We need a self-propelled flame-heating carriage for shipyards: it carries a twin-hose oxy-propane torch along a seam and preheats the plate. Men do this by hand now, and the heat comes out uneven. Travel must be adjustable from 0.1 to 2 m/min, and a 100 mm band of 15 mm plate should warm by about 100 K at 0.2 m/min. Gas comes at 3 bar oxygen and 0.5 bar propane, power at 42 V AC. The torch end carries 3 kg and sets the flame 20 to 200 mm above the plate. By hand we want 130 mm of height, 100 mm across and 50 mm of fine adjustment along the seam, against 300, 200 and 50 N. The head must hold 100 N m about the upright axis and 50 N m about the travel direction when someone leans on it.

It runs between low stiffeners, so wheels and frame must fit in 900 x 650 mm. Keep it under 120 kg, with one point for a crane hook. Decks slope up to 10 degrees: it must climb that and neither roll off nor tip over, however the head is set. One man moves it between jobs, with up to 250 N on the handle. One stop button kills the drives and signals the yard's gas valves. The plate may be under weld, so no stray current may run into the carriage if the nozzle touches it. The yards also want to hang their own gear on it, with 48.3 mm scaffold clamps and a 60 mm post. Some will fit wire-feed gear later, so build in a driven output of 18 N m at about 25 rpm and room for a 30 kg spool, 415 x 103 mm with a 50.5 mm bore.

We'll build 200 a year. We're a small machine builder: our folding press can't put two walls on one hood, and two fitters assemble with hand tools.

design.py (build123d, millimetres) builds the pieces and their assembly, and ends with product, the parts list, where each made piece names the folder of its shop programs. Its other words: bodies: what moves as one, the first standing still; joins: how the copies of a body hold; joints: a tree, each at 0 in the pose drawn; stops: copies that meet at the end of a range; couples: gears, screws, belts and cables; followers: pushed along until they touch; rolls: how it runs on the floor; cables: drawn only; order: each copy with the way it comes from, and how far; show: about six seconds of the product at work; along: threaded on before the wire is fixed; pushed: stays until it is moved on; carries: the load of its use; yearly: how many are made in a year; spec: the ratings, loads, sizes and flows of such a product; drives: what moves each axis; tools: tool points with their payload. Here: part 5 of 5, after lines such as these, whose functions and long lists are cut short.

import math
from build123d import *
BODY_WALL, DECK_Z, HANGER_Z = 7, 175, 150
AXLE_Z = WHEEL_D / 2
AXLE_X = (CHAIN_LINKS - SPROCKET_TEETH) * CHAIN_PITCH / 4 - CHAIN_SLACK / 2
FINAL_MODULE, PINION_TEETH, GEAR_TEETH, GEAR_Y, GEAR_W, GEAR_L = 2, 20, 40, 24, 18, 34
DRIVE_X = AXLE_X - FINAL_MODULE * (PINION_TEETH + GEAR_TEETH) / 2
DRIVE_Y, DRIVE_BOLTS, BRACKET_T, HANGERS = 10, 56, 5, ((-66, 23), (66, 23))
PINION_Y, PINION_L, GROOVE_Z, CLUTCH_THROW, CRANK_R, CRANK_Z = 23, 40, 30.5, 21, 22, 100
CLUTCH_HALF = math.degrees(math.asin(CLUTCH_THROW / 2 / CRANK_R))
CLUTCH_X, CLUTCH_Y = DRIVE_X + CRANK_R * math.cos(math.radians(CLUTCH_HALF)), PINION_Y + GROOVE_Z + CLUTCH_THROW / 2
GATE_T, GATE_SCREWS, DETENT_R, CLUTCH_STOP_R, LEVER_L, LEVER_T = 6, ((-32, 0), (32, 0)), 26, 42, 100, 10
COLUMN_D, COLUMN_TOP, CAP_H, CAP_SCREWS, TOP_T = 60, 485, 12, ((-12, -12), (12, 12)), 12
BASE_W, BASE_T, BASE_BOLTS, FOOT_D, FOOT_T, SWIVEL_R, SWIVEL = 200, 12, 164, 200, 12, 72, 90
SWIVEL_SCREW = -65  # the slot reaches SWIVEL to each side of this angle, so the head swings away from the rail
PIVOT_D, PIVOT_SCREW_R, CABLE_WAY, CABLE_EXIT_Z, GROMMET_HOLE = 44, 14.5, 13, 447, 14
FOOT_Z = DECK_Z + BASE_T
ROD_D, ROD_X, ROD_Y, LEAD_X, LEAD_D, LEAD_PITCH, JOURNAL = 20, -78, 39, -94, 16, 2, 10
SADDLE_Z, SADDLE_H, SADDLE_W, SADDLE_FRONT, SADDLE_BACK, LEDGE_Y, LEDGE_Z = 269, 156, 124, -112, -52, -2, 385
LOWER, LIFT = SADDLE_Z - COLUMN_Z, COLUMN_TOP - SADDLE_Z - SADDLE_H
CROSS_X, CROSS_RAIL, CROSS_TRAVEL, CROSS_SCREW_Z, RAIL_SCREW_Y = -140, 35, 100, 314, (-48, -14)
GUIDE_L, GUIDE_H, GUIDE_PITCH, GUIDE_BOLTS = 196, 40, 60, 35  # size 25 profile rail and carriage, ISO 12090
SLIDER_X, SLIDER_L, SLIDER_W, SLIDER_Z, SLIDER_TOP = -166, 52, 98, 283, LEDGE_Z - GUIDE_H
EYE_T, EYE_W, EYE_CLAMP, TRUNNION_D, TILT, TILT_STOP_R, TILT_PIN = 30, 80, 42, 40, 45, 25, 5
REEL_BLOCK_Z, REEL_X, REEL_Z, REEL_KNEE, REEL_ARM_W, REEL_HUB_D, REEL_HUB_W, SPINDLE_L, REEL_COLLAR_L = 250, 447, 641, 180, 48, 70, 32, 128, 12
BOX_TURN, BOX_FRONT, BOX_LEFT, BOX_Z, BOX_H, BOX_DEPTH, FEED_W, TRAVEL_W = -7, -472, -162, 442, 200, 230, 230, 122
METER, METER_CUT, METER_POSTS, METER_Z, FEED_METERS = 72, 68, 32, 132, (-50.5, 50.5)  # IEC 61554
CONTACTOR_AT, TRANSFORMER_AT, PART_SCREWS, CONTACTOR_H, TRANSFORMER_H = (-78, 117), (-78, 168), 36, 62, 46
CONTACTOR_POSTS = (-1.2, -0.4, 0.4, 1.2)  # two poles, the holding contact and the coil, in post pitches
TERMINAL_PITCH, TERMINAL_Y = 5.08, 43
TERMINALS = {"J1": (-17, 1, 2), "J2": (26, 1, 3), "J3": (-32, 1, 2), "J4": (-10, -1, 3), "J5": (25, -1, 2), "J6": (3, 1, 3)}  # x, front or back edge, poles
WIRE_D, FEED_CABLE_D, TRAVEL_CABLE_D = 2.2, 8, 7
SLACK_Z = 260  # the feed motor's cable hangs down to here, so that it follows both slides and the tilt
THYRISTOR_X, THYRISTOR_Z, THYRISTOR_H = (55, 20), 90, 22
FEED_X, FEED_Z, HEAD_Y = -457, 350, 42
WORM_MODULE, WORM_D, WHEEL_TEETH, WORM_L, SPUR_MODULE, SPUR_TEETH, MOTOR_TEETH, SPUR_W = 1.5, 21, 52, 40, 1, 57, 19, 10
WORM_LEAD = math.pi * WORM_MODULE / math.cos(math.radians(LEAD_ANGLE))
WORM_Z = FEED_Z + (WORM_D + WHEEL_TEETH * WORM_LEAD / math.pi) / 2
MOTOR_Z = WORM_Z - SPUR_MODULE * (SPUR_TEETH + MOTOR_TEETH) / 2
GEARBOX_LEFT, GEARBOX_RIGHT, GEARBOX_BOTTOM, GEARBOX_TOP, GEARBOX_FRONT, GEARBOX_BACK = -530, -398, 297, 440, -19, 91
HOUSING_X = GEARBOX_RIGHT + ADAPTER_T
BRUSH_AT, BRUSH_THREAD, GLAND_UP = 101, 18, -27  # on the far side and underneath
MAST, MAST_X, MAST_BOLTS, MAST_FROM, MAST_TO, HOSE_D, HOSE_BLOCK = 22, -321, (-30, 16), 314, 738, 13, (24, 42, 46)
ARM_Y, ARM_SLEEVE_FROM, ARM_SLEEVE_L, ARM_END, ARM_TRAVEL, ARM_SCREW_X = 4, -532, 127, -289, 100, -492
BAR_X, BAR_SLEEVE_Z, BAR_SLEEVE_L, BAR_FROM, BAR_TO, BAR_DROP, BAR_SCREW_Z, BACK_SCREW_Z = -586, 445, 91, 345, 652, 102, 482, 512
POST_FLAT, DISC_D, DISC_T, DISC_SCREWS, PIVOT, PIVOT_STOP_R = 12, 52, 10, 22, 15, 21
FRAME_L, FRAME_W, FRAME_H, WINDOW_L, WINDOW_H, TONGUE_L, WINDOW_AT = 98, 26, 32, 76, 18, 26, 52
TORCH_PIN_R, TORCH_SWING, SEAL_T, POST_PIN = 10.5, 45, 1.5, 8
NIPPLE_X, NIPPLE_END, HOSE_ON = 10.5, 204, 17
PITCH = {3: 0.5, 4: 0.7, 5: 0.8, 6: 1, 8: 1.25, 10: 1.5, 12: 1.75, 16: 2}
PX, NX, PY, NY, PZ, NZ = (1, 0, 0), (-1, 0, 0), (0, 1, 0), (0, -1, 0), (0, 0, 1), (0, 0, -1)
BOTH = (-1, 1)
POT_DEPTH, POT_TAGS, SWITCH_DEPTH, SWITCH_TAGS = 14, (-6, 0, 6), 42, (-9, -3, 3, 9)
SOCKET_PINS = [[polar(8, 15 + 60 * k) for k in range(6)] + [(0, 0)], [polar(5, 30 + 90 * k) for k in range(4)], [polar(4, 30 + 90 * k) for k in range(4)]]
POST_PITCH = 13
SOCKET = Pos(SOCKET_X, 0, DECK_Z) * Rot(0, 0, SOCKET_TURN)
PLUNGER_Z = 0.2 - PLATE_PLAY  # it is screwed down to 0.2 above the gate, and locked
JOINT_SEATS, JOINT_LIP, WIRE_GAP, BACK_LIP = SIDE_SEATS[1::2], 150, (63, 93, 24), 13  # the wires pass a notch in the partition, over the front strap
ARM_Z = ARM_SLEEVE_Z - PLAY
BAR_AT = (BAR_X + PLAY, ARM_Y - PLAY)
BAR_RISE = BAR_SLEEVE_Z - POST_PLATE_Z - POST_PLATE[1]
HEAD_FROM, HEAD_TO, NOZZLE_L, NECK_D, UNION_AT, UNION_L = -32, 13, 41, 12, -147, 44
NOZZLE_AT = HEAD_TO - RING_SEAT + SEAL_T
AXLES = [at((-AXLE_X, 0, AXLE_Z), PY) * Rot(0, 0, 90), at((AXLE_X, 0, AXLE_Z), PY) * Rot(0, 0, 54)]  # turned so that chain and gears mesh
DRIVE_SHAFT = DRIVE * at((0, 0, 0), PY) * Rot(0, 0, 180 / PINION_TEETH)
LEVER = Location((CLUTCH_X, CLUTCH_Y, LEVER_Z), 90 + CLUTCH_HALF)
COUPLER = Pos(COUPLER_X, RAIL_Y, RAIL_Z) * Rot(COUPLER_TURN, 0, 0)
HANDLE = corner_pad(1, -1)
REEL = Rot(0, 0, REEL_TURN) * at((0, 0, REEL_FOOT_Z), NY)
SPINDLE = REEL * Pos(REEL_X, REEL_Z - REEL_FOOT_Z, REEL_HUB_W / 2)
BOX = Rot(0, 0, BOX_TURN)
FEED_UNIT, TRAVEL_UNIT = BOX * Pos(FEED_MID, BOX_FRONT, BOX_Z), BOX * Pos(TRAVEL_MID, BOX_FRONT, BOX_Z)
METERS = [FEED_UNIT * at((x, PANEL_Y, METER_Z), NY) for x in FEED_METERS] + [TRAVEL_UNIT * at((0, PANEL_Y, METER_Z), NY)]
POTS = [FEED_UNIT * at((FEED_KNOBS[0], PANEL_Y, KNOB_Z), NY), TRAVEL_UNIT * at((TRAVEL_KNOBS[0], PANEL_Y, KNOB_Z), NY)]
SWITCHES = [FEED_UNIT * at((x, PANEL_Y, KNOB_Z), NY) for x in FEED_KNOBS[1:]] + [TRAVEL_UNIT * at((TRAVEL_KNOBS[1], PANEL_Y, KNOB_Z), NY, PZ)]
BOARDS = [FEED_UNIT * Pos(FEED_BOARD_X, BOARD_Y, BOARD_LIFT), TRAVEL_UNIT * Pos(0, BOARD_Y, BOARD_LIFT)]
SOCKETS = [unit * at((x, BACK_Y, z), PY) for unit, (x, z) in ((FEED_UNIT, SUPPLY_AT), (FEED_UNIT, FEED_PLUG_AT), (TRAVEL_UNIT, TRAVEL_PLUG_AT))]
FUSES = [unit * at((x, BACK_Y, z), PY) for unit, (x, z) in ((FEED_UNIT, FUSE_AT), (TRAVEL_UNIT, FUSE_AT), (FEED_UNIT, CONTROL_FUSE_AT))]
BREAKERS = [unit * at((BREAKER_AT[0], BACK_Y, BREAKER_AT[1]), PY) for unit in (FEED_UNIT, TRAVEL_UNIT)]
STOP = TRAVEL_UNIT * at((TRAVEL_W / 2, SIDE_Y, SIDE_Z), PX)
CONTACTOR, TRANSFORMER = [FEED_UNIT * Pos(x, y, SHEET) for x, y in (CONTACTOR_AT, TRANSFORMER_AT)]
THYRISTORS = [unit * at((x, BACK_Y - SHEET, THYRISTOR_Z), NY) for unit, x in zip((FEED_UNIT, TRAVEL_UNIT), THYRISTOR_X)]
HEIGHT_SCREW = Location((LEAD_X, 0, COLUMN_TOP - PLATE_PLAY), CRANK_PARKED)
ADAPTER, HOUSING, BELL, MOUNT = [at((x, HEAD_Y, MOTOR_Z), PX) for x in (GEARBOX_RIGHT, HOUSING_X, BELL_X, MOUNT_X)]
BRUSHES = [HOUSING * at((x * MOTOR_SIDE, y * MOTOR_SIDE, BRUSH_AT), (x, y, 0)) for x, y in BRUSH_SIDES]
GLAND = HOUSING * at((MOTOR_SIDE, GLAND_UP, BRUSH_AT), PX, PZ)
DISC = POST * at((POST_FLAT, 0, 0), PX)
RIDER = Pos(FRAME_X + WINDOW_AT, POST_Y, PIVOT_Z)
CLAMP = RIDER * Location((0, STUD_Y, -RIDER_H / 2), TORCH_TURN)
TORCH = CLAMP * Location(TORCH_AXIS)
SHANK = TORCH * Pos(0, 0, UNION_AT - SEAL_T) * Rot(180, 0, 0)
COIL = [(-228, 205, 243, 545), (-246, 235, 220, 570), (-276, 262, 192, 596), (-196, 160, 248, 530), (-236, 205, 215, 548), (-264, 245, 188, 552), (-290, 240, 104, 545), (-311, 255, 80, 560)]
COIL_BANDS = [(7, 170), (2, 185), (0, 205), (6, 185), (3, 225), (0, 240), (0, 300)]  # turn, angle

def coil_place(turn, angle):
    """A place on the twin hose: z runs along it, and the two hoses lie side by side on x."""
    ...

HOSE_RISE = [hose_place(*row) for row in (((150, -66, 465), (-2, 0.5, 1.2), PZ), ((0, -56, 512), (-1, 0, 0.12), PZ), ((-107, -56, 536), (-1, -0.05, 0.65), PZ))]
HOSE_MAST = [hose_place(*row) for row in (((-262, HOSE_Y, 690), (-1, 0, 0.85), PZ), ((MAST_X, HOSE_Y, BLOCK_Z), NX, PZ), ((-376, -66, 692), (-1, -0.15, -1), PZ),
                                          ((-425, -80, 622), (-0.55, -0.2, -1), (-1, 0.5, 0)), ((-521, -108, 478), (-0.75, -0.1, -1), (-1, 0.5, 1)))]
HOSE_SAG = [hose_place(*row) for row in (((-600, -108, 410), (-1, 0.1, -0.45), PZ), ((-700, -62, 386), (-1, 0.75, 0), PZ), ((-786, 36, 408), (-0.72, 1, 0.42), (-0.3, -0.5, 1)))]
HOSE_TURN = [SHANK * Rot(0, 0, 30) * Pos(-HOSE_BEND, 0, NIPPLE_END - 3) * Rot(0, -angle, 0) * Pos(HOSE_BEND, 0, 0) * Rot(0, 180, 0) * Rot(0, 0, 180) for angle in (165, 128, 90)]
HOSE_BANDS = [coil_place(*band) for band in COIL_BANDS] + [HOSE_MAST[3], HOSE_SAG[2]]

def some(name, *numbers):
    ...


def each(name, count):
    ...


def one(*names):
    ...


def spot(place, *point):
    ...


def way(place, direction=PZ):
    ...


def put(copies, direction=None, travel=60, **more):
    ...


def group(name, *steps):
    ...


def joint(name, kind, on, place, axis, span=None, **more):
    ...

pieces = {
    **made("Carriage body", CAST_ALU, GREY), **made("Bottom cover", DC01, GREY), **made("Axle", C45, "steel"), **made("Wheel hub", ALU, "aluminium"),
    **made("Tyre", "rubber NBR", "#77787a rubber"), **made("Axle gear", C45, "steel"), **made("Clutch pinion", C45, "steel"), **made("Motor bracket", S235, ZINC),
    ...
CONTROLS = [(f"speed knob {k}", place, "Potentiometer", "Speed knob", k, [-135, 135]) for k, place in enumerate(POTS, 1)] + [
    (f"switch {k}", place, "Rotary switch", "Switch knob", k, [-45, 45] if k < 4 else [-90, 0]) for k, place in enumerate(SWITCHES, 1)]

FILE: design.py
BOX_PARTS = {"Box arm flange": 1, "Box arm": 1, "Box strap": 2, "Box arm screw": 2, "Feed chassis": 1, "Travel chassis": 1, "Feed case": 1, "Travel case": 1, "Feed panel": 1, "Travel panel": 1,
             "Feed back plate": 1, "Travel back plate": 1, "Partition": 1, "Thyristor module": 2, "Thyristor screw": 4,
             "Panel screw": 3, "Panel nut": 3, "Lip screw": 4, "Lip nut": 4, "Case screw": 4, "Case nut": 4, "Joint screw": 2, "Joint nut": 2, "Strap screw": 8, "Strap nut": 8,
             "Meter case": 3, "Meter dial": 3, "Meter glass": 3, "Meter stirrup": 3, "Meter screw": 3, "Potentiometer body": 2, "Potentiometer nut": 2, "Rotary switch body": 4,
             "Ring nut": 4, "Regulator board": 2, "Board standoff": 8, "Board screw": 8, "Contactor": 1, "Transformer": 1, "Part screw": 4, "Blanking plug": 1,
             "Supply socket": 1, "Supply socket nut": 1, "Socket cap": 1, "Socket": 1, "Socket nut": 1, "Plug": 1, "Travel socket": 1, "Travel socket nut": 1, "Travel plug": 1,
             "Fuse holder": 1, "Travel fuse holder": 1, "Control fuse holder": 1, "Fuse holder nut": 3, "Feed breaker": 1, "Travel breaker": 1, "Breaker nut": 2,
             "Stop button": 1, "Stop button nut": 1, "Hose band": len(COIL_BANDS)}


def axle_body(k):
    return some("Axle", k) + some("Sprocket", k) + some("Sprocket key", k) + some("Hub set screw", k) + [
        copy for name in ("Bearing unit inner ring", "Wheel hub", "Tyre", "Wheel key", "Wheel washer", "Wheel screw") for copy in some(name, 2 * k - 1, 2 * k)]


bodies = {
    "carriage": one("Carriage body"),
    "front axle": axle_body(1),
    "travel": axle_body(2) + one("Axle gear", "Gear key") + some("Hub set screw", 3),
    "travel motor": one("Travel gearmotor shaft", "Feather key", "Pinion washer", "Pinion screw"),
    "pinion": one("Clutch pinion"),
    "clutch": one("Clutch shaft", "Clutch crank", "Crank pin", "Clutch lever", "Lever pin", "Lever stop pin", "Ball plunger body", "Plunger nut", "Ball knob"),
    "detent": one("Ball plunger ball"),
    "swivel": one("Column foot", "Pivot sleeve", "Column tube", "Column grommet", "Cable sleeve", "Column cap", "Top plate", "Lifting loop", "Reel arm", "Reel spindle", "Spindle washer", "Spindle screw",
                  "Reel collar", "Reel cap", "Thrust bearing housing washer", "Thrust bearing balls")
    + each("Pivot screw", 4) + each("Top screw", 4) + [c for name in ("Guide rod", "Rod screw", "Clamp block", "Pinch screw", "Reel arm screw") for c in each(name, 2)]
    + [c for name, count in BOX_PARTS.items() for c in each(name, count)],
    "reel": one("Reel sleeve"),
    "height knob": one("Height screw", "Slide crank", "Crank handle", "Knob pin", "Thrust bearing shaft washer"),
    "height": one("Saddle", "Lead nut", "Cross rail", "Profile rail", "Cross stop") + [c for name in ("Ball bush", "Profile rail screw") for c in each(name, 4)]
    + [c for name in ("Bush spacer", "Bush circlip", "Rail screw", "Cross stop screw", "Thrust washer") for c in each(name, 2)],
    "cross knob": one("Cross screw") + some("Slide crank", 2) + some("Crank handle", 2) + some("Knob pin", 2),
    "cross": one("Cross slider", "Rail carriage", "Tilt eye", "Trunnion keeper", "Keeper nut", "Tilt clamp screw") + some("Lead nut", 2) + each("Slider screw", 4) + each("Eye screw", 4),
    "tilt": one("Trunnion", "Tilt stop pin", "Insulating plate", "End bell", "Motor housing", "Gear adapter", "Feed motor stator", "Motor gland", "Gearbox", "Worm cover",
                "Bearing flange", "Shaft seal", "Back gasket", "Back cover", "Hose mast", "Hose block", "Holder base", "Arm sleeve", "Weld nut M8", "Wing screw M8", "Stator set screw")
    + [c for name in ("Insulating bush", "Mount washer", "Mount screw", "Tie screw", "Bearing 6001 outer ring", "Worm cover screw", "Flange screw", "Back screw", "Holder screw") for c in each(name, 4)]
    + [c for name in ("Adapter dowel", "Back dowel", "Brush holder", "Brush", "Brush cap", "Bearing 6004 outer ring", "Mast washer", "Mast bolt", "Hose block screw") for c in each(name, 2)]
    + some("Hose band", len(HOSE_BANDS) - 1),
    "feed": one("Feed shaft", "Worm wheel", "Worm wheel key", "Wheel spacer", "Feed hub", "Feed hub key", "Feed cap") + each("Bearing 6004 inner ring", 2),
    "worm": one("Worm", "Spur wheel", "Spur key") + each("Bearing 6001 inner ring", 2),
    "armature": one("Feed motor armature", "Motor pinion") + some("Bearing 6001 inner ring", 3, 4),
    "holder arm": one("Holder arm", "Bar sleeve", "Tube cap", "Weld nut M10", "Wing screw M10", "Hose ring") + each("Tube stop pin", 2) + some("Weld nut M8", 2) + some("Wing screw M8", 2),
    "holder bar": one("Holder bar", "Post plate", "Post collar", "Post set screw", "Post pin", "Post", "Pivot stop pin") + some("Tube cap", 2) + some("Tube stop pin", 3),
    "pivot": one("Pivot disc", "Pivot clamp screw", "Slide frame") + each("Disc screw", 2),
    "fine knob": one("Fine screw", "Fine knob") + some("Knob pin", 3),
    "fine slide": one("Slide rider"),
    "torch swivel": one("Star knob", "Torch clamp", "Torch pin", "Torch set screw", "Torch head", "Nozzle ring", "Nozzle", "Torch neck", "Torch union", "Sealing ring", "Torch shank",
                        "Oxygen jet", "Torch hose fittings")
    + each("Hose end", 2) + each("Hose clip", 2) + some("Hose band", len(HOSE_BANDS))
    + each("Torch valve knob", 2),  # the valves turn inside the bought shank
    **{name: [f"{unit} spindle-{k}", f"{knob}-{k}"] for name, _, unit, knob, k, _ in CONTROLS},
}

FINE, SWIVEL_RANGE, TURN = (WINDOW_L - TONGUE_L) / 2, [SWIVEL_SCREW - SWIVEL, SWIVEL_SCREW + SWIVEL], 360 / LEAD_PITCH  # TURN: degrees of a crank to a mm
ARM_OUT = {"holder arm": -60}
joints = [
    joint("travel", "hinge", "carriage", (AXLE_X, 0, AXLE_Z), PY), joint("front axle", "hinge", "carriage", (-AXLE_X, 0, AXLE_Z), PY),
    joint("travel motor", "hinge", "carriage", (DRIVE_X, DRIVE_Y, AXLE_Z), PY), joint("pinion", "slide", "travel motor", (DRIVE_X, PINION_Y, AXLE_Z), PY, [0, CLUTCH_THROW]),
    joint("clutch", "hinge", "carriage", (CLUTCH_X, CLUTCH_Y, DECK_Z), NZ, [0, 2 * CLUTCH_HALF], holds_by=one("Ball plunger ball", "Clutch gate")),
    joint("detent", "slide", "clutch", spot(LEVER, DETENT_R, 0, PLUNGER_Z), PZ, [0, 1.5]),
    joint("swivel", "hinge", "carriage", (0, 0, FOOT_Z), PZ, SWIVEL_RANGE, holds_by=one("Column foot", "Base plate")),
    joint("reel", "hinge", "swivel", spot(SPINDLE, 0, 0, SPINDLE_L / 2), way(SPINDLE)),
    joint("height knob", "hinge", "swivel", (LEAD_X, 0, COLUMN_TOP), NZ, [-LOWER * TURN, LIFT * TURN]), joint("height", "slide", "swivel", (ROD_X, 0, SADDLE_Z), PZ, [-LOWER, LIFT]),
    joint("cross knob", "hinge", "height", (CROSS_X, LEDGE_Y, CROSS_SCREW_Z), NY, [0, CROSS_TRAVEL * TURN]),
    joint("cross", "slide", "height", (CROSS_X, HEAD_Y, LEDGE_Z - GUIDE_H / 2), PY, [0, CROSS_TRAVEL]),
    joint("tilt", "hinge", "cross", (SLIDER_X - EYE_T / 2, HEAD_Y, MOTOR_Z), PX, [-TILT, TILT], holds_by=one("Tilt eye", "Trunnion")),
    joint("feed", "hinge", "tilt", (FEED_X, HEAD_Y, FEED_Z), NY), joint("worm", "hinge", "tilt", (FEED_X, HEAD_Y, WORM_Z), PX),
    joint("armature", "hinge", "tilt", (HOUSING_X, HEAD_Y, MOTOR_Z), PX),
    joint("holder arm", "slide", "tilt", (ARM_SCREW_X, ARM_Y, ARM_Z), PX, [-ARM_TRAVEL, 0], holds_by=one("Wing screw M8", "Holder arm")),
    joint("holder bar", "slide", "holder arm", (*BAR_AT, BAR_SCREW_Z), PZ, [-BAR_DROP, BAR_RISE], holds_by=one("Wing screw M10", "Holder bar"), after=ARM_OUT),
    joint("pivot", "hinge", "holder bar", spot(DISC, 0, 0, 0), PX, [-PIVOT, PIVOT], holds_by=one("Pivot disc", "Post"), after=ARM_OUT),
    joint("fine knob", "hinge", "pivot", spot(RIDER, 0, 0, 0), NX, [-360 * FINE / PITCH[10], 360 * FINE / PITCH[10]], after=ARM_OUT),
    joint("fine slide", "slide", "pivot", spot(RIDER, 0, 0, 0), PX, [-FINE, FINE], after=ARM_OUT),
    joint("torch swivel", "hinge", "fine slide", spot(CLAMP, 0, 0, 0), PZ, [-TORCH_SWING, TORCH_SWING], holds_by=one("Torch clamp", "Slide rider"), after=ARM_OUT),
    *[joint(name, "hinge", "swivel", spot(place, 0, 0, 0), way(place), span, holds_by=[f"{unit} body-{k}", f"{unit} spindle-{k}"]) for name, place, unit, _, k, span in CONTROLS],
]

stops = [{"joint": name, "at": value, "between": pair} for name, values, pair in (
    ("clutch", (0, 2 * CLUTCH_HALF), one("Lever stop pin", "Clutch gate")), ("swivel", SWIVEL_RANGE, one("Swivel clamp screw", "Column foot")),
    ("height", (-LOWER,), one("Saddle", "Column foot")), ("height", (LIFT,), one("Saddle", "Top plate")), ("cross", (0,), one("Cross slider", "Saddle")),
    ("cross", (CROSS_TRAVEL,), one("Cross slider", "Cross stop")), ("tilt", (-TILT, TILT), one("Tilt stop pin", "Tilt eye")),
    ("holder arm", (0,), one("Tube stop pin", "Arm sleeve")), ("holder arm", (-ARM_TRAVEL,), ["Tube stop pin-2", "Arm sleeve-1"]),
    ("holder bar", (-BAR_DROP,), ["Tube stop pin-3", "Bar sleeve-1"]), ("holder bar", (BAR_RISE,), one("Post plate", "Bar sleeve")),
    ("pivot", (-PIVOT, PIVOT), one("Pivot stop pin", "Pivot disc")), ("fine slide", (-FINE, FINE), one("Slide rider", "Slide frame")),
    ("torch swivel", (-TORCH_SWING, TORCH_SWING), one("Torch pin", "Slide rider"))) for value in values]


def joined(kind, first, second):
    first, second = [c if isinstance(c, list) else one(c) for c in (first, second)]
    return [[first[k * len(first) // max(len(first), len(second))], second[k * len(second) // max(len(first), len(second))], kind] for k in range(max(len(first), len(second)))]


CHASSIS = one("Feed chassis", "Travel chassis")
joins = [
    *joined("press", each("Cover nut", 6), "Bottom cover"), *joined("overmould", each("Tyre", 4), each("Wheel hub", 4)),
    *joined("press", each("Bearing unit inner ring", 4), each("Axle", 2)),  # a tight fit, and two grub screws in each ring
    *joined("press", each("Bearing unit dowel", 4) + each("Bracket dowel", 2), "Carriage body"),
    *joined("glue", each("Bearing unit diamond pin", 4), "Carriage body"),  # p6 in H7 may come size on size: retaining compound keeps the short shank in, and its lands square
    *joined("weld", "Clutch crank", "Clutch shaft"), *joined("press", one("Lever pin", "Lever stop pin"), "Clutch lever"),
    *joined("weld", "Rail tube", each("Outrigger", 2)), *joined("weld", "Rail tube", each("End plate", 2)), *joined("weld", ["Rail tube-2"], each("End plate", 2)),  # MIG fillets
    *joined("weld", each("Crush sleeve", 4), each("Outrigger", 2)),  # TIG, ground flush
    *joined("clamp", one("Coupler body", "Coupler flap"), "Rail tube"), *joined("weld", "Handle foot", "Push handle"), *joined("press", "Grip", "Push handle"),
    *joined("weld", "Column tube", one("Column foot", "Column cap")),  # MIG; a jig sets the cap level with the guide rods' tops, and its bead is ground flush
    *joined("weld", "Lifting loop", "Top plate"), *joined("snap", each("Bush circlip", 2), "Saddle"),
    *joined("press", each("Lead nut", 2), one("Saddle", "Cross slider")), *joined("press", each("Knob pin", 3), each("Slide crank", 2) + one("Fine knob")),
    *joined("clamp", each("Clamp block", 2), "Column tube"), *joined("snap", "Column grommet", "Column tube"), *joined("press", "Cable sleeve", "Pivot sleeve"),
    *joined("weld", "Box arm", one("Box arm flange") + each("Box strap", 2)),
    *joined("press", each("Panel nut", 3), CHASSIS), *joined("press", each("Lip nut", 4), CHASSIS), *joined("press", each("Case nut", 4), CHASSIS),
    *joined("press", each("Strap nut", 8), CHASSIS), *joined("press", each("Board standoff", 8), CHASSIS), *joined("press", each("Joint nut", 2), "Travel case"),
    *joined("press", each("Speed knob", 2), each("Potentiometer spindle", 2)), *joined("press", each("Switch knob", 4), each("Rotary switch spindle", 4)),
    *joined("weld", one("Feed back plate", "Travel back plate"), CHASSIS),  # spot welds on the lip, TIG seams at the flanges
    *joined("glue", each("Meter glass", 3), each("Meter case", 3)), *joined("snap", "Blanking plug", "Feed panel"),
    *joined("press", each("Adapter dowel", 2) + each("Back dowel", 2), "Gearbox"), *joined("press", "Feed motor stator", "Motor housing"),
    *joined("press", "Motor pinion", "Feed motor armature"), *joined("press", "Spur wheel", "Worm"), *joined("press", "Shaft seal", "Bearing flange"),
    *joined("press", each("Bearing 6001 inner ring", 4), one("Worm", "Feed motor armature")), *joined("press", each("Bearing 6004 inner ring", 2), "Feed shaft"),
    *joined("weld", "Arm sleeve", one("Holder base", "Weld nut M8")), *joined("weld", "Bar sleeve", one("Holder arm", "Weld nut M10", "Hose ring") + ["Weld nut M8-2"]),
    *joined("weld", each("Tube cap", 2), one("Holder arm", "Holder bar")), *joined("weld", "Post plate", one("Holder bar", "Post collar")),
    *joined("press", each("Tube stop pin", 3), one("Holder arm", "Holder bar")), *joined("press", one("Torch pin", "Post pin"), one("Torch clamp", "Post")),
    *joined("solder", "Torch neck", one("Torch head", "Torch union")),  # silver brazed by torch
    *joined("press", each("Hose end", 2), "Torch hose fittings"), *joined("clamp", each("Hose clip", 2), each("Hose end", 2)),
    # Hardened m6 dowels in H7 holes are a transition fit, so they are set in retaining compound
    *joined("glue", one("Crank pin", "Tilt stop pin", "Pivot stop pin"), one("Clutch crank", "Trunnion", "Post")),
    # Medium thread locker, on what turns or is shaken
    *joined("glue", each("Wheel screw", 4), each("Axle", 2)), *joined("glue", each("Hub set screw", 3), each("Sprocket", 2) + one("Axle gear")),
    *joined("glue", one("Pinion screw", "Spindle screw", "Handle foot", "Stator set screw"), one("Travel gearmotor shaft", "Reel spindle", "Carriage body", "Motor housing")),
    *joined("glue", one("Post set screw") + each("Crank handle", 2), one("Post collar") + each("Slide crank", 2)),
]


def axle_steps(k):
    axle, left, right = AXLES[k - 1], 2 * k - 1, 2 * k
    steps = [put(some("Axle", k)), put(some("Sprocket key", k) + one("Gear key")[:k - 1], way(axle, PX), 20), put(some("Sprocket", k), NY, 110)]
    steps += [put("Axle gear", PY, 140)] * (k - 1) + [put(some("Hub set screw", *range(k, 2 * k)), way(axle, PY), 20)]
    for n, out in ((left, NY), (right, PY)):
        steps += [put([f"Bearing unit {part}-{n}" for part in ("housing", "outer ring", "inner ring")], out, 80), put(some("Wheel key", n), way(axle, PX), 20),
                  group(f"wheel {n}", put(some("Wheel hub", n)), put(some("Tyre", n), out, 50)), put(f"@wheel {n}", out),
                  put(some("Wheel washer", n), out, 20), put(some("Wheel screw", n), out, 30)]
    return steps


FRONT, BACK, LEFT, RIGHT = way(BOX, NY), way(BOX, PY), way(BOX, NX), way(BOX, PX)


def panel_steps(name, meters, pot, switches):
    steps = [put(f"{name} panel")] + [put("Blanking plug", FRONT, 20)] * (name == "Feed")
    for k in meters:
        steps += [put([f"Meter {part}-{k}" for part in ("case", "dial", "glass")], FRONT, 70), put(some("Meter stirrup", k), BACK, 70), put(some("Meter screw", k), BACK, 20)]
    steps += [put([f"Potentiometer {part}-{pot}" for part in ("body", "spindle")], BACK, 40), put(some("Potentiometer nut", pot), FRONT, 30), put(some("Speed knob", pot), FRONT, 30)]
    steps += [put([f"Rotary switch {part}-{k}" for part in ("body", "spindle")], BACK, 40) for k in switches]
    return steps + [put(some("Ring nut", *switches), FRONT, 30), put(some("Switch knob", *switches), FRONT, 30)]


def module_steps(name, k, catches, inward, sockets, inside):
    pair, four = (2 * k - 1, 2 * k), range(4 * k - 3, 4 * k + 1)
    return [put(f"{name} chassis"), put(some("Panel nut", *catches), BACK, 10), put(some("Lip nut", *pair) + some("Strap nut", *four), PZ, 10), put(some("Case nut", *pair), inward, 10),
            put(some("Board standoff", *four), NZ, 20), put(f"{name} back plate", BACK, 30), put(sockets, BACK, 30), put([f"{socket} nut" for socket in sockets], FRONT, 30), *inside,
            put(f"{name} breaker", FRONT, 30), put(some("Breaker nut", k), BACK, 20),
            put(some("Thyristor module", k), FRONT, 30), put(some("Thyristor screw", *pair), BACK, 20), put(some("Regulator board", k), PZ, 100), put(some("Board screw", *four), PZ, 20), put(f"@{name} panel", FRONT, 90),
            put(some("Panel screw", *catches), FRONT, 20), put(some("Lip screw", *pair), NZ, 20)]


order = [
    put("Carriage body"),
    group("clutch shaft", put("Clutch shaft"), put("Clutch crank", NZ, 20), put("Crank pin", NZ, 30)), put("@clutch shaft", NZ, 160),
    put("Clutch gate", PZ, 40), put(each("Gate screw", 2), PZ, 30),
    group("lever", put("Clutch lever"), put("Lever stop pin", NZ, 20), put(one("Ball plunger body", "Ball plunger ball"), PZ, 30), put("Plunger nut", PZ, 20), put("Ball knob", PZ, 20)),
    put("@lever", PZ, 30), put("Lever pin", way(LEVER, PY), 40),
    group("travel drive", put(one("Travel gearmotor case", "Travel gearmotor shaft")), put("Motor bracket", PY, 100), put(each("Gearmotor screw", 4), PY, 30),
          put("Feather key", way(DRIVE_SHAFT, PX), 10), put("Clutch pinion", PY, 80), put("Pinion washer", PY, 20), put("Pinion screw", PY, 20)),
    put("@travel drive", path=[(0, 0, -14), (0, -8, 0), (0, 0, -130)]), put(each("Bracket dowel", 2), NZ, 130), put(each("Bracket screw", 2), NZ, 130),
    group("front axle", *axle_steps(1)), put("@front axle", NZ, 130), group("rear axle", *axle_steps(2)), put("@rear axle", path=[(6, 0, 0), (0, 0, -130)]),
    put(each("Bearing unit dowel", 4), NZ, 80), put(each("Bearing unit diamond pin", 4), NZ, 80),  # the lands stand square to the line between the two pins
    put(each("Bearing unit washer", 8), NZ, 80), put(each("Bearing unit screw", 8), NZ, 110), put("Chain", in_place="opened"),
    group("cover", put("Bottom cover"), put(each("Cover nut", 3), PX, 10), put(some("Cover nut", 4, 5, 6), NX, 10)), put("@cover", NZ, 60),
    put(each("Cover screw", 3), NX, 30), put(some("Cover screw", 4, 5, 6), PX, 30),
    group("tube frame", put("Rail tube"), put(each("Outrigger", 2), NZ, 30), put(each("Crush sleeve", 4), PX, 40), put("End plate", NX, 30), put("Rail tube-2", PX, 30), put("End plate-2", PX, 30)),
    put("@tube frame", NZ, 60), put(each("Outrigger bolt", 2), NX, 70), put(some("Outrigger bolt", 3, 4), PX, 70),
    put("Coupler body", path=[way(COUPLER, (0, 0, 25)), (0, -90, 0)]), put("Coupler flap", way(COUPLER, NZ), 50), put("Coupler rivet", PX, 60),
    put("Coupler bolt", way(COUPLER), 80), put("Coupler nut", way(COUPLER, NZ), 40),
    put("Post socket", PZ, 40), put(each("Socket screw", 2), PZ, 50), put("Socket bolt", way(SOCKET, NY), 50),
    group("push handle", put("Handle foot"), put("Push handle", way(HANDLE), 40), put("Grip", way(HANDLE), 140)), put("@push handle", way(HANDLE), 40),

    group("column", put("Column foot"), put("Column tube", PZ, 20), put("Column cap", PZ, 20), put(each("Guide rod", 2), PZ, 20), put(each("Rod screw", 2), NZ, 40),
          put("Base plate", NZ, 20), put("Pivot sleeve", NZ, 30), put(each("Pivot screw", 4), NZ, 40), put("Cable sleeve", NZ, 40)),
    put("@column", PZ, 40), put(each("Base screw", 4), PZ, 50), put("Swivel washer", PZ, 20), put("Swivel clamp screw", PZ, 40),
    group("reel arm", put("Clamp block"), put("Pinch screw", way(REEL, NX), 70), put("Reel arm", way(REEL, PX), 20), put(each("Reel arm screw", 2), way(REEL, PX), 40),
          put("Reel spindle", way(REEL), 50), put("Spindle washer", way(REEL, NZ), 20), put("Spindle screw", way(REEL, NZ), 30), put("Reel sleeve", way(REEL), 140),
          put("Reel collar", way(REEL), 20), put("Reel cap", way(REEL), 30)),
    put("@reel arm", PZ, 260),
    group("box arm", put("Box arm"), put("Box arm flange", BACK, 20), put(each("Box strap", 2), PZ, 20), put("Clamp block-2", BACK, 20), put(each("Box arm screw", 2), FRONT, 40),
          put("Pinch screw-2", BACK, 70)), put("@box arm", PZ, 120), put("Column grommet", PX, 20),
    group("saddle", put("Saddle"), put(some("Ball bush", 1, 3), PZ, 160), put(each("Bush spacer", 2), PZ, 120), put(some("Ball bush", 2, 4), PZ, 60), put(each("Bush circlip", 2), PZ, 20),
          put("Lead nut", NZ, 100), group("cross screw", put("Cross screw"), put("Thrust washer-2", NY, 70)), put("@cross screw", PY, 80), put("Thrust washer", NY, 30),
          group("cross crank", put("Slide crank-2"), put("Crank handle-2", NY, 20)), put("@cross crank", NY, 30), put("Knob pin-2", NX, 40),
          group("cross rail", put("Cross rail"), put(one("Profile rail", "Rail carriage"), NZ, 20), put(some("Profile rail screw", 3, 4), NZ, 40),
                put(each("Profile rail screw", 2), NZ, 40, aside={"Rail carriage-1": (0, CROSS_TRAVEL, 0)})),
          put("@cross rail", PZ, 50), put(each("Rail screw", 2), PZ, 60),
          group("slider", put("Cross slider"), put("Lead nut-2", NY, 40), put("Tilt eye", NX, 20), put(each("Eye screw", 4), PX, 70)),
          put("@slider", PY, 210), put(each("Slider screw", 4), NZ, 70), put("Cross stop", PY, 20), put(each("Cross stop screw", 2), PY, 30), put("Height screw", PZ, 170)),
    put("@saddle", PZ, 230), put("Tilt clamp screw", PZ, 70),
    group("top plate", put("Top plate"), put("Lifting loop", PZ, 30)), put("@top plate", PZ, 50), put(each("Top screw", 4), PZ, 40),
    put([f"Thrust bearing {part}" for part in ("housing washer", "balls", "shaft washer")], PZ, 30),
    group("height crank", put("Slide crank"), put("Crank handle", PZ, 20)), put("@height crank", PZ, 30), put("Knob pin", way(HEIGHT_SCREW, PX), 40),

    # The gearbox is packed with grease; flange, worm cover, adapter and the screws that pass its walls go on with sealant, which is not drawn
    group("feed unit", put("Gearbox"), put(each("Adapter dowel", 2), PX, 20), put(each("Back dowel", 2), PY, 20), put(["Bearing 6001 inner ring-2", "Bearing 6001 outer ring-2"], NX, 140),
          group("flange", put("Bearing flange"), put("Shaft seal", NY, 20)), put("@flange", NY, 20), put(each("Flange screw", 4), NY, 40),
          group("feed shaft", put("Feed shaft"), put("Worm wheel key", PZ, 10), put("Worm wheel", PY, 90), put("Wheel spacer", PY, 50),
                put(["Bearing 6004 inner ring-2", "Bearing 6004 outer ring-2"], PY, 20), put(one("Bearing 6004 inner ring", "Bearing 6004 outer ring"), NY, 100)),
          put("@feed shaft", PY, 210), put("Back gasket", PY, 20), put("Back cover", PY, 30),
          group("worm", put("Worm"), put(one("Bearing 6001 inner ring", "Bearing 6001 outer ring"), NX, 20)), put("@worm", NX, 160, lead=WORM_LEAD, at=(GEARBOX_LEFT, HEAD_Y, WORM_Z)),
          put("Worm cover", NX, 20), put(each("Worm cover screw", 4), NX, 30), put("Spur key", NZ, 8), put("Spur wheel", PX, 20),
          put(each("Back screw", 4), PY, 30),
          put("Feed hub key", PZ, 10), put("Feed hub", NY, 60), put("Feed cap", NY, 30), put("Gear adapter", PX, 30),
          group("armature", put("Feed motor armature"), put(["Bearing 6001 inner ring-3", "Bearing 6001 outer ring-3"], NX, 40), put("Motor pinion", NX, 20),
                put(["Bearing 6001 inner ring-4", "Bearing 6001 outer ring-4"], PX, 20)), put("@armature", PX, 50),
          group("field", put("Motor housing"), put("Feed motor stator", NX, 100), put("Stator set screw", NZ, 40), put("Motor gland", PY, 20)), put("@field", PX, 140),
          put("End bell", PX, 40), put(each("Tie screw", 4), PX, 200),
          *[put([f"{part}-{k}" for part in ("Brush holder", "Brush", "Brush cap")], way(place), 50) for k, place in enumerate(BRUSHES, 1)],
          put("Insulating plate", PX, 20), group("trunnion", put("Trunnion"), put("Tilt stop pin", PX, 20)), put("@trunnion", PX, 20),
          put(each("Insulating bush", 4), PX, 30), put(each("Mount washer", 4), PX, 20), put(each("Mount screw", 4), PX, 40)),
    put("@feed unit", NX, 50), put("Trunnion keeper", NY, 30), put("Keeper nut", NY, 20),
    group("mast", put("Hose mast"), put("Hose block", NY, 20), put(each("Hose block screw", 2), PY, 40)), put("@mast", NY, 20),
    put(each("Mast washer", 2), NY, 10), put(each("Mast bolt", 2), NY, 50),
    group("holder base", put("Holder base"), put("Arm sleeve", PZ, 20), put("Weld nut M8", PZ, 20)), put("@holder base", PZ, 20), put(each("Holder screw", 4), PZ, 30),
    group("holder arm", put("Bar sleeve"), put("Holder arm", PX, 20), put("Tube cap", PX, 20), put("Weld nut M10", NX, 20), put("Weld nut M8-2", PY, 20), put("Hose ring", NX, 20),
          put("Tube stop pin", PY, 40)), put("@holder arm", NX, 270), put("Tube stop pin-2", PY, 40), put("Wing screw M8", PZ, 30),
    group("holder bar", put("Holder bar"), put("Tube cap-2", PZ, 20), put("Post plate", NX, 20), put("Post collar", NX, 20)),
    put("@holder bar", NZ, 220), put("Tube stop pin-3", PY, 40), put("Wing screw M10", NX, 30), put("Wing screw M8-2", PY, 30),
    group("fine slide", put("Slide frame"), put("Slide rider", PY, 40), put("Fine screw", NX, 130), put("Fine knob", PX, 30), put("Knob pin-3", NY, 40), put("Pivot disc", NX, 20),
          put(each("Disc screw", 2), NX, 30), group("post", put("Post"), put("Pivot stop pin", PX, 20)), put("@post", NX, 20), put("Pivot clamp screw", NX, 40),
          group("torch", put("Torch head"), put("Torch neck", way(TORCH, NZ), 30), put("Torch union", way(TORCH, NZ), 30),
                group("torch clamp", put("Torch clamp"), put("Torch pin", PZ, 20)), put("@torch clamp", way(TORCH), 50), put("Torch set screw", way(TORCH, NY), 20),
                put("Nozzle ring", way(TORCH), 10), put("Nozzle", way(TORCH), 30), put("Sealing ring", way(TORCH, NZ), 10),
                group("shank", put(one("Torch shank", "Torch hose fittings") + each("Torch valve knob", 2)), put("Oxygen jet", way(TORCH), 10)), put("@shank", way(TORCH, NZ), 40)),
          put("@torch", NZ, 30), put("Star knob", PZ, 70)),
    put("@fine slide", NZ, 60), put("Post pin", NY, 50), put("Post set screw", PY, 20),

    group("Feed panel", *panel_steps("Feed", (1, 2), 1, (1, 2, 3))), group("Travel panel", *panel_steps("Travel", (3,), 2, (4,))),
    group("feed module", *module_steps("Feed", 1, (1, 2), RIGHT, ["Supply socket", "Socket"], [
        put(one("Fuse holder", "Control fuse holder"), BACK, 50), put(some("Fuse holder nut", 1, 3), FRONT, 50),
        put(one("Contactor", "Transformer"), PZ, 60), put(each("Part screw", 4), NZ, 20)])),
    group("travel module", *module_steps("Travel", 2, (3,), LEFT, ["Travel socket"], [put("Travel fuse holder", BACK, 50), put("Fuse holder nut-2", FRONT, 50)])),
    put(["@feed module"], PZ, 30), put(["@travel module"], PZ, 30), put(each("Strap screw", 8), NZ, 20),
    group("hood", put("Travel case"), put(each("Joint nut", 2), RIGHT, 10), put("Stop button", RIGHT, 60), put("Stop button nut", LEFT, 60),
          put("Partition", LEFT, 20), put("Feed case", LEFT, 20), put(each("Joint screw", 2), LEFT, 20)),
    put("@hood", PZ, 220), put(each("Case screw", 2), LEFT, 20), put(some("Case screw", 3, 4), RIGHT, 20), put(one("Plug", "Travel plug", "Socket cap"), BACK, 20),
    put(each("Hose end", 2), way(SHANK), 30), put(each("Hose clip", 2), way(SHANK), 30), put(each("Hose band", len(HOSE_BANDS)), in_place="opened"),
]

def run(d, finish, *corners):
    """A cable along corners (body, point), bent round each at four diameters where the legs are long enough."""
    points, through = [Vector(p) for _, p in corners], []
    legs = [b - a for a, b in zip(points, points[1:])]
    room = [leg.length * (0.49 if 0 < k < len(legs) - 1 else 0.98) for k, leg in enumerate(legs)]
    legs = [leg.normalized() for leg in legs]
    for k, ((body, _), p, before, after) in enumerate(zip(corners[1:], points[1:], legs, legs[1:])):
        cut = min(4 * d * math.tan(math.radians(before.get_angle(after)) / 2), *room[k:k + 2])
        through += [[body, tuple(p - before * cut), tuple(before)], [body, tuple(p + after * cut), tuple(after)]] * (cut > 0.1)
    return {"d": d, "finish": finish, "through": [[corners[0][0], tuple(points[0]), tuple(legs[0])], *through, [corners[-1][0], tuple(points[-1]), tuple(legs[-1])]]}


def on(body, *points):
    return [(body, p) for p in points]


def tag(place, point, out, reach=10):
    """A terminal, and the corner in front of it at which its wire turns."""
    return spot(place, *point), tuple(Vector(spot(place, *point)) + Vector(way(place, out)) * reach)


def rise(terminal, level):
    """A terminal's corners up or down to a level of the loom; from near that level, the wire runs straight on."""
    return [*terminal, *[(*terminal[-1][:2], BOX_Z + level)] * (abs(BOX_Z + level - terminal[-1][2]) > 6 * WIRE_D)]


def wire(a, b, level, finish="blue plastic"):
    """A thin-walled 1.5 mm2 wire of the loom, which crosses the module at a height of level."""
    return run(WIRE_D, finish, *on("swivel", *rise(a, level), *rise(b, level)[::-1]))


def both_wires(first, second, level):
    return [wire(first[0], second[0], level, "red plastic"), wire(first[1], second[1], level + WIRE_D + 0.2)]


def across(a, b, level, lane, finish="grey plastic"):
    """A wire from the feed module to the travel module, in one lane of the partition's notch."""
    y, z = WIRE_GAP[0] + 4 + 4 * lane, WIRE_GAP[2] - 9
    start, end = spot(FEED_UNIT, FEED_W / 2 - 14, y, z), spot(TRAVEL_UNIT, 14 - TRAVEL_W / 2, y, z)
    over = lambda p, height: (*p[:2], BOX_Z + height)
    side = spot(TRAVEL_UNIT, 14 - TRAVEL_W / 2, WIRE_GAP[1] + 10 + 4 * lane, 0)
    return run(WIRE_D, finish, *on("swivel", *rise(a, level), over(start, level), start, end, over(end, 68), over(side, 68), over(side, level), *rise(b, level)[::-1]))


def board_tags(k, name, reach=13):
    x, edge, poles = TERMINALS[name]
    return [tag(BOARDS[k], (x - edge * (n - (poles - 1) / 2) * TERMINAL_PITCH, edge * TERMINAL_Y, 4), (0, edge, 0), reach) for n in range(poles)]


def posts(place, height, *spots):
    return [tag(place, (x * POST_PITCH, y * POST_PITCH, height + 4), PZ, 8) for x, y in spots]


def bridge_posts(k):
    """Both lines, plus, minus and both gates."""
    return [tag(THYRISTORS[k], (x * POST_PITCH, y * POST_PITCH, THYRISTOR_H + 4), PZ, 16 + 4 * y) for x, y in ((-1, -1), (-1, 1), (0, 1), (0, -1), (1, 1), (1, -1))]


def drive_wires(k, switch, pins, ammeter=()):
    """The armature's current runs from the bridge through the breaker, the ammeter if there is one, the reversing switch and the board's shunt; the board takes only the field's."""
    (*lines, plus, minus, gate_1, gate_2), (zero, *shunts), (*gates, sensed) = bridge_posts(k), board_tags(k, "J2"), board_tags(k, "J6")
    series = [BREAKER_PINS[k][1], *ammeter, switch[0]]
    return [wire(plus, BREAKER_PINS[k][0], 132, "red plastic"), *[wire(a, b, 126, "red plastic") for a, b in zip(series[::2], series[1::2])],
            wire(switch[1], shunts[k], 61), wire(zero, minus, 58),
            *both_wires(switch[2:], pins[:2], 53), *both_wires(board_tags(k, "J3"), pins[2:], 48), *both_wires(board_tags(k, "J1"), lines, 43),
            *both_wires(gates, (gate_1, gate_2), 38), wire(sensed, plus, 35, "grey plastic")]


def meter_tags(k):
    return [tag(METERS[k], (side * METER_POSTS / 2, 20, -56), NZ, (32, 24, 14)[k]) for side in BOTH]


SUPPLY_PINS, FEED_PINS, TRAVEL_PINS = [[tag(place, (x, y, -15), NZ) for x, y in pins] for place, pins in zip(SOCKETS, SOCKET_PINS)]
POT_PINS = [[tag(place, (x, 0, -POT_DEPTH - 6), NZ, 44) for x in POT_TAGS] for place in POTS]  # the track's ends, with the wiper between them
SWITCH_PINS = [[tag(place, (x, 0, -SWITCH_DEPTH - 6), NZ, 14 + 3 * n * (k == 3)) for n, x in enumerate(SWITCH_TAGS)] for k, place in enumerate(SWITCHES)]
FUSE_PINS, TRAVEL_FUSE_PINS, CONTROL_FUSE_PINS = [[tag(place, (side * 3, 0, -34), NZ) for side in BOTH] for place in FUSES]
BREAKER_PINS = [[tag(place, (side * 8, 0, -40), NZ) for side in BOTH] for place in BREAKERS]
STOP_PINS = [tag(STOP, (x, 0, -42), NZ) for x in (-7.5, -2.5, 2.5, 7.5)]
LINE, LOAD = [posts(CONTACTOR, CONTACTOR_H, *[(x, y) for x in CONTACTOR_POSTS[:2]]) for y in (1, -1)]
HOLD_POSTS, COIL_POSTS = [posts(CONTACTOR, CONTACTOR_H, (x, 1), (x, -1)) for x in CONTACTOR_POSTS[2:]]
PRIMARY, SECONDARY = [posts(TRANSFORMER, TRANSFORMER_H, (-1, y), (1, y)) for y in (1, -1)]
FEED_SET, TRAVEL_SET = board_tags(0, "J4"), board_tags(1, "J4")
COIL_WAY = sorted({(turn, angle) for turn in range(len(COIL)) for angle in range(90, 450, 45)} | set(COIL_BANDS))[:-1]
HOSE_WAY = (on("swivel", *[coil_place(*point) for point in COIL_WAY], *HOSE_RISE)
            + on("tilt", *HOSE_MAST) + on("torch swivel", *HOSE_SAG, *HOSE_TURN))

# Rails: 42 V AC from an outside safety transformer into the supply socket, 11 A rms at rated load and 20 A with both drives at their limit. The 16 A fuse and the contactor's
#        two poles lead it to the feed's bridge module, and through the 6.3 A fuse to the travel's. It is an isolated extra-low voltage, so nothing is earthed.
#        24 V AC, 0.4 A, from the transformer (behind its 0.4 A fuse) through the stop button and the start switch (3) to the contactor's coil, which then holds by its own
#        contact: the stop button drops both drives, and they stay off until the switch is turned to START again. Its second contact goes out on two pins
#        of the supply socket, and shuts the gas supply's valves. The socket's other three pins are spare.
#        Each board takes both lines on J1, fires its bridge module from J6, and measures the armature's current on J2, which it limits to twice the rated one.
# Feed motor, 5 A, 10 A peak: armature through the 6 A breaker and the reversing switch (1), field from J3; the 20 mm plug and a 4 x 1.5 cable to the gland.
# Travel motor, 2 A, 4 A peak: armature through the 2.5 A breaker and the reversing switch (4), field from J3; the 16 mm plug and a 4 x 0.75 cable down the column.
# Speed knobs on J4, with all three tags; the inching switch (2) changes the feed's set value over from the wiper to the track's top end.
# The worms hold both drives, so there is no brake, and back-EMF stands in for an encoder.
# Meters: the feed motor's current in its armature lead (10 A, shunt built in), and its voltage on J5 of board 1; travel speed on J5 of board 2.
# Gas: the coil's outer ends go to the cylinders' regulators and flashback arrestors, which are not part of the tractor.
cables = [
    *[{"d": HOSE_D, "finish": "#b9b9b4 rubber", "through": [[body, spot(place, side * HOSE_D / 2, 0, 0), way(place)] for body, place in HOSE_WAY]
       + [["torch swivel", spot(SHANK, side * NIPPLE_X, 0, NIPPLE_END), way(SHANK, NZ)]]} for side in BOTH],
    run(FEED_CABLE_D, "black rubber", *on("swivel", spot(SOCKETS[1], 0, 0, 30), spot(SOCKETS[1], 0, 0, 75), (-110, -155, SLACK_Z), (-216, -155, SLACK_Z)),
        *on("cross", (-216, -60, 290), (-216, 130, 290)), *on("tilt", spot(GLAND, 0, 0, 85), spot(GLAND, 0, 0, -8), spot(GLAND, 0, 0, -30))),
    *[run(WIRE_D, finish, *on("tilt", spot(GLAND, 0, 0, -30), *[spot(HOUSING, *corner) for corner in corners])) for finish, corners in (  # its cores, to the brushes and the field coils
        ("red plastic", [(26, -7, BRUSH_AT)]), ("blue plastic", [(7, -27, BRUSH_AT)]), ("grey plastic", [(24, -20, 94), (24, -20, 84)]), ("grey plastic", [(17, -27, 94), (17, -27, 84)]))],
    run(TRAVEL_CABLE_D, "black rubber", *on("swivel", spot(SOCKETS[2], 0, 0, 30), spot(SOCKETS[2], 0, 0, 90), (80, -70, CABLE_EXIT_Z), (80, 0, CABLE_EXIT_Z), (0, 0, CABLE_EXIT_Z), (0, 0, 250)),
        *on("carriage", (0, 0, 139), (-110, 0, 139), (-110, DRIVE_Y - 35, AXLE_Z + 7), (DRIVE_X - 212, DRIVE_Y - 35, AXLE_Z + 7))),
    wire(SUPPLY_PINS[0], FUSE_PINS[0], 136, "red plastic"), *both_wires([FUSE_PINS[1], SUPPLY_PINS[1]], LINE, 127),
    wire(LINE[0], CONTROL_FUSE_PINS[0], 142, "red plastic"), wire(CONTROL_FUSE_PINS[1], PRIMARY[0], 139, "red plastic"), wire(LINE[1], PRIMARY[1], 82),
    across(SECONDARY[0], STOP_PINS[0], 93, 3), across(SWITCH_PINS[2][0], STOP_PINS[1], 90, 2), across(SUPPLY_PINS[5], STOP_PINS[2], 120, 4), across(SUPPLY_PINS[6], STOP_PINS[3], 123, 5),
    wire(SWITCH_PINS[2][2], COIL_POSTS[1], 118, "grey plastic"), wire(COIL_POSTS[0], SECONDARY[1], 88, "grey plastic"),
    wire(SWITCH_PINS[2][1], HOLD_POSTS[1], 115, "grey plastic"), wire(HOLD_POSTS[0], COIL_POSTS[1], 80, "grey plastic"),
    *both_wires(LOAD, bridge_posts(0), 90), *both_wires(board_tags(0, "J5"), meter_tags(1), 76),
    across(LOAD[0], TRAVEL_FUSE_PINS[0], 87, 0, "red plastic"), wire(TRAVEL_FUSE_PINS[1], bridge_posts(1)[0], 130, "red plastic"), across(LOAD[1], bridge_posts(1)[1], 84, 1, "blue plastic"),
    *drive_wires(0, SWITCH_PINS[0], FEED_PINS, meter_tags(0)), *drive_wires(1, SWITCH_PINS[3], TRAVEL_PINS), *both_wires(board_tags(1, "J5"), meter_tags(2), 88),
    *both_wires(FEED_SET[::2], POT_PINS[0][::2], 70), wire(POT_PINS[0][1], SWITCH_PINS[1][0], 67, "yellow plastic"), wire(POT_PINS[0][2], SWITCH_PINS[1][3], 64),
    wire(SWITCH_PINS[1][1], FEED_SET[1], 61, "yellow plastic"),
    *both_wires(TRAVEL_SET[::2], POT_PINS[1][::2], 70), wire(TRAVEL_SET[1], POT_PINS[1][1], 64, "yellow plastic"),
]

product = {
    "name": "Flame-heating carriage (A6-type tractor with gas torch)",
    "yearly": 200,
    "pieces": pieces, "bodies": bodies, "joins": joins, "joints": joints, "stops": stops, "cables": cables, "order": order,
    "couples": [
        {"follows": "travel motor", "drive": "travel", "ratio": -GEAR_TEETH / PINION_TEETH, "between": one("Clutch pinion", "Axle gear")},
        {"follows": "front axle", "drive": "travel", "between": each("Sprocket", 2), "belt": "Chain-1"},
        {"follows": "worm", "drive": "feed", "ratio": WHEEL_TEETH, "between": one("Worm", "Worm wheel")},
        {"follows": "armature", "drive": "worm", "ratio": -SPUR_TEETH / MOTOR_TEETH, "between": one("Motor pinion", "Spur wheel")},
        {"follows": "height", "drive": "height knob", "ratio": 1 / TURN, "between": one("Lead nut", "Height screw")},
        {"follows": "cross", "drive": "cross knob", "ratio": 1 / TURN, "between": ["Lead nut-2", "Cross screw-1"]},
        {"follows": "fine slide", "drive": "fine knob", "ratio": PITCH[10] / 360, "between": one("Slide rider", "Fine screw")}],
    "followers": [{"joint": "pinion", "between": one("Clutch pinion", "Crank pin"), "pushed": True}, {"joint": "detent", "between": one("Ball plunger ball", "Clutch gate"), "toward": -1}],
    "rolls": {"along": PX, "wheels": [["front axle", "Tyre-1"], ["travel", "Tyre-3"]], "driven_by": "travel"},
    "drives": [{"joint": "travel", "by": one("Travel gearmotor case", "Travel gearmotor shaft"), "rated": 20, "peak": 40, "speed": 25.5},
               {"joint": "feed", "by": one("Feed motor stator", "Feed motor armature"), "rated": 18, "peak": 36, "speed": 154}],  # with no wire head, it turns only its capped hub
    "tools": [{"on": "Nozzle-1", "at": spot(TORCH, 0, 0, NOZZLE_AT + NOZZLE_L), "payload_kg": 3}],
    "carries": [{"on": ["Reel sleeve-1"], "newtons": 300}],
    "show": [{"move": {"height knob": LIFT * TURN / 2, "cross knob": CROSS_TRAVEL * TURN / 2, "holder arm": -60}, "seconds": 1},
             {"move": {"swivel": -25, "tilt": 15, "torch swivel": -20}, "seconds": 1}, {"move": {"swivel": 0, "tilt": 0, "fine knob": 1440, "pivot": 8}, "seconds": 0.8},
             {"move": {"height knob": -LOWER * TURN, "holder bar": -85}, "seconds": 1},
             {"move": {"travel": -360}, "seconds": 3, "steady": True}],
    "spec": {"grams": 95000,
             "work": [{"drive": f"{knob} knob", "by": "hand", "out": out, "travel": travel, "newtons": newtons}
                      for knob, out, travel, newtons in (("height", "height", LOWER + LIFT, 300), ("cross", "cross", CROSS_TRAVEL, 200), ("fine", "fine slide", 2 * FINE, 50))],
             "loads": [{"on": "Grip-1", "newtons": 250, "way": NX}, {"joint": "swivel", "newton_metres": 100}, {"joint": "tilt", "newton_metres": 50}],
             "volts": 42, "flows": [{"of": gas, "bar": bar, "in": spot(SHANK, side * NIPPLE_X, 0, NIPPLE_END - 3), "out": spot(TORCH, 0, 0, NOZZLE_AT + NOZZLE_L - 1.5), "bore": bore}
                                    for gas, bar, side, bore in (("oxygen", 3, -1, 0.7), ("propane", 0.5, 1, 1.5))]},
}
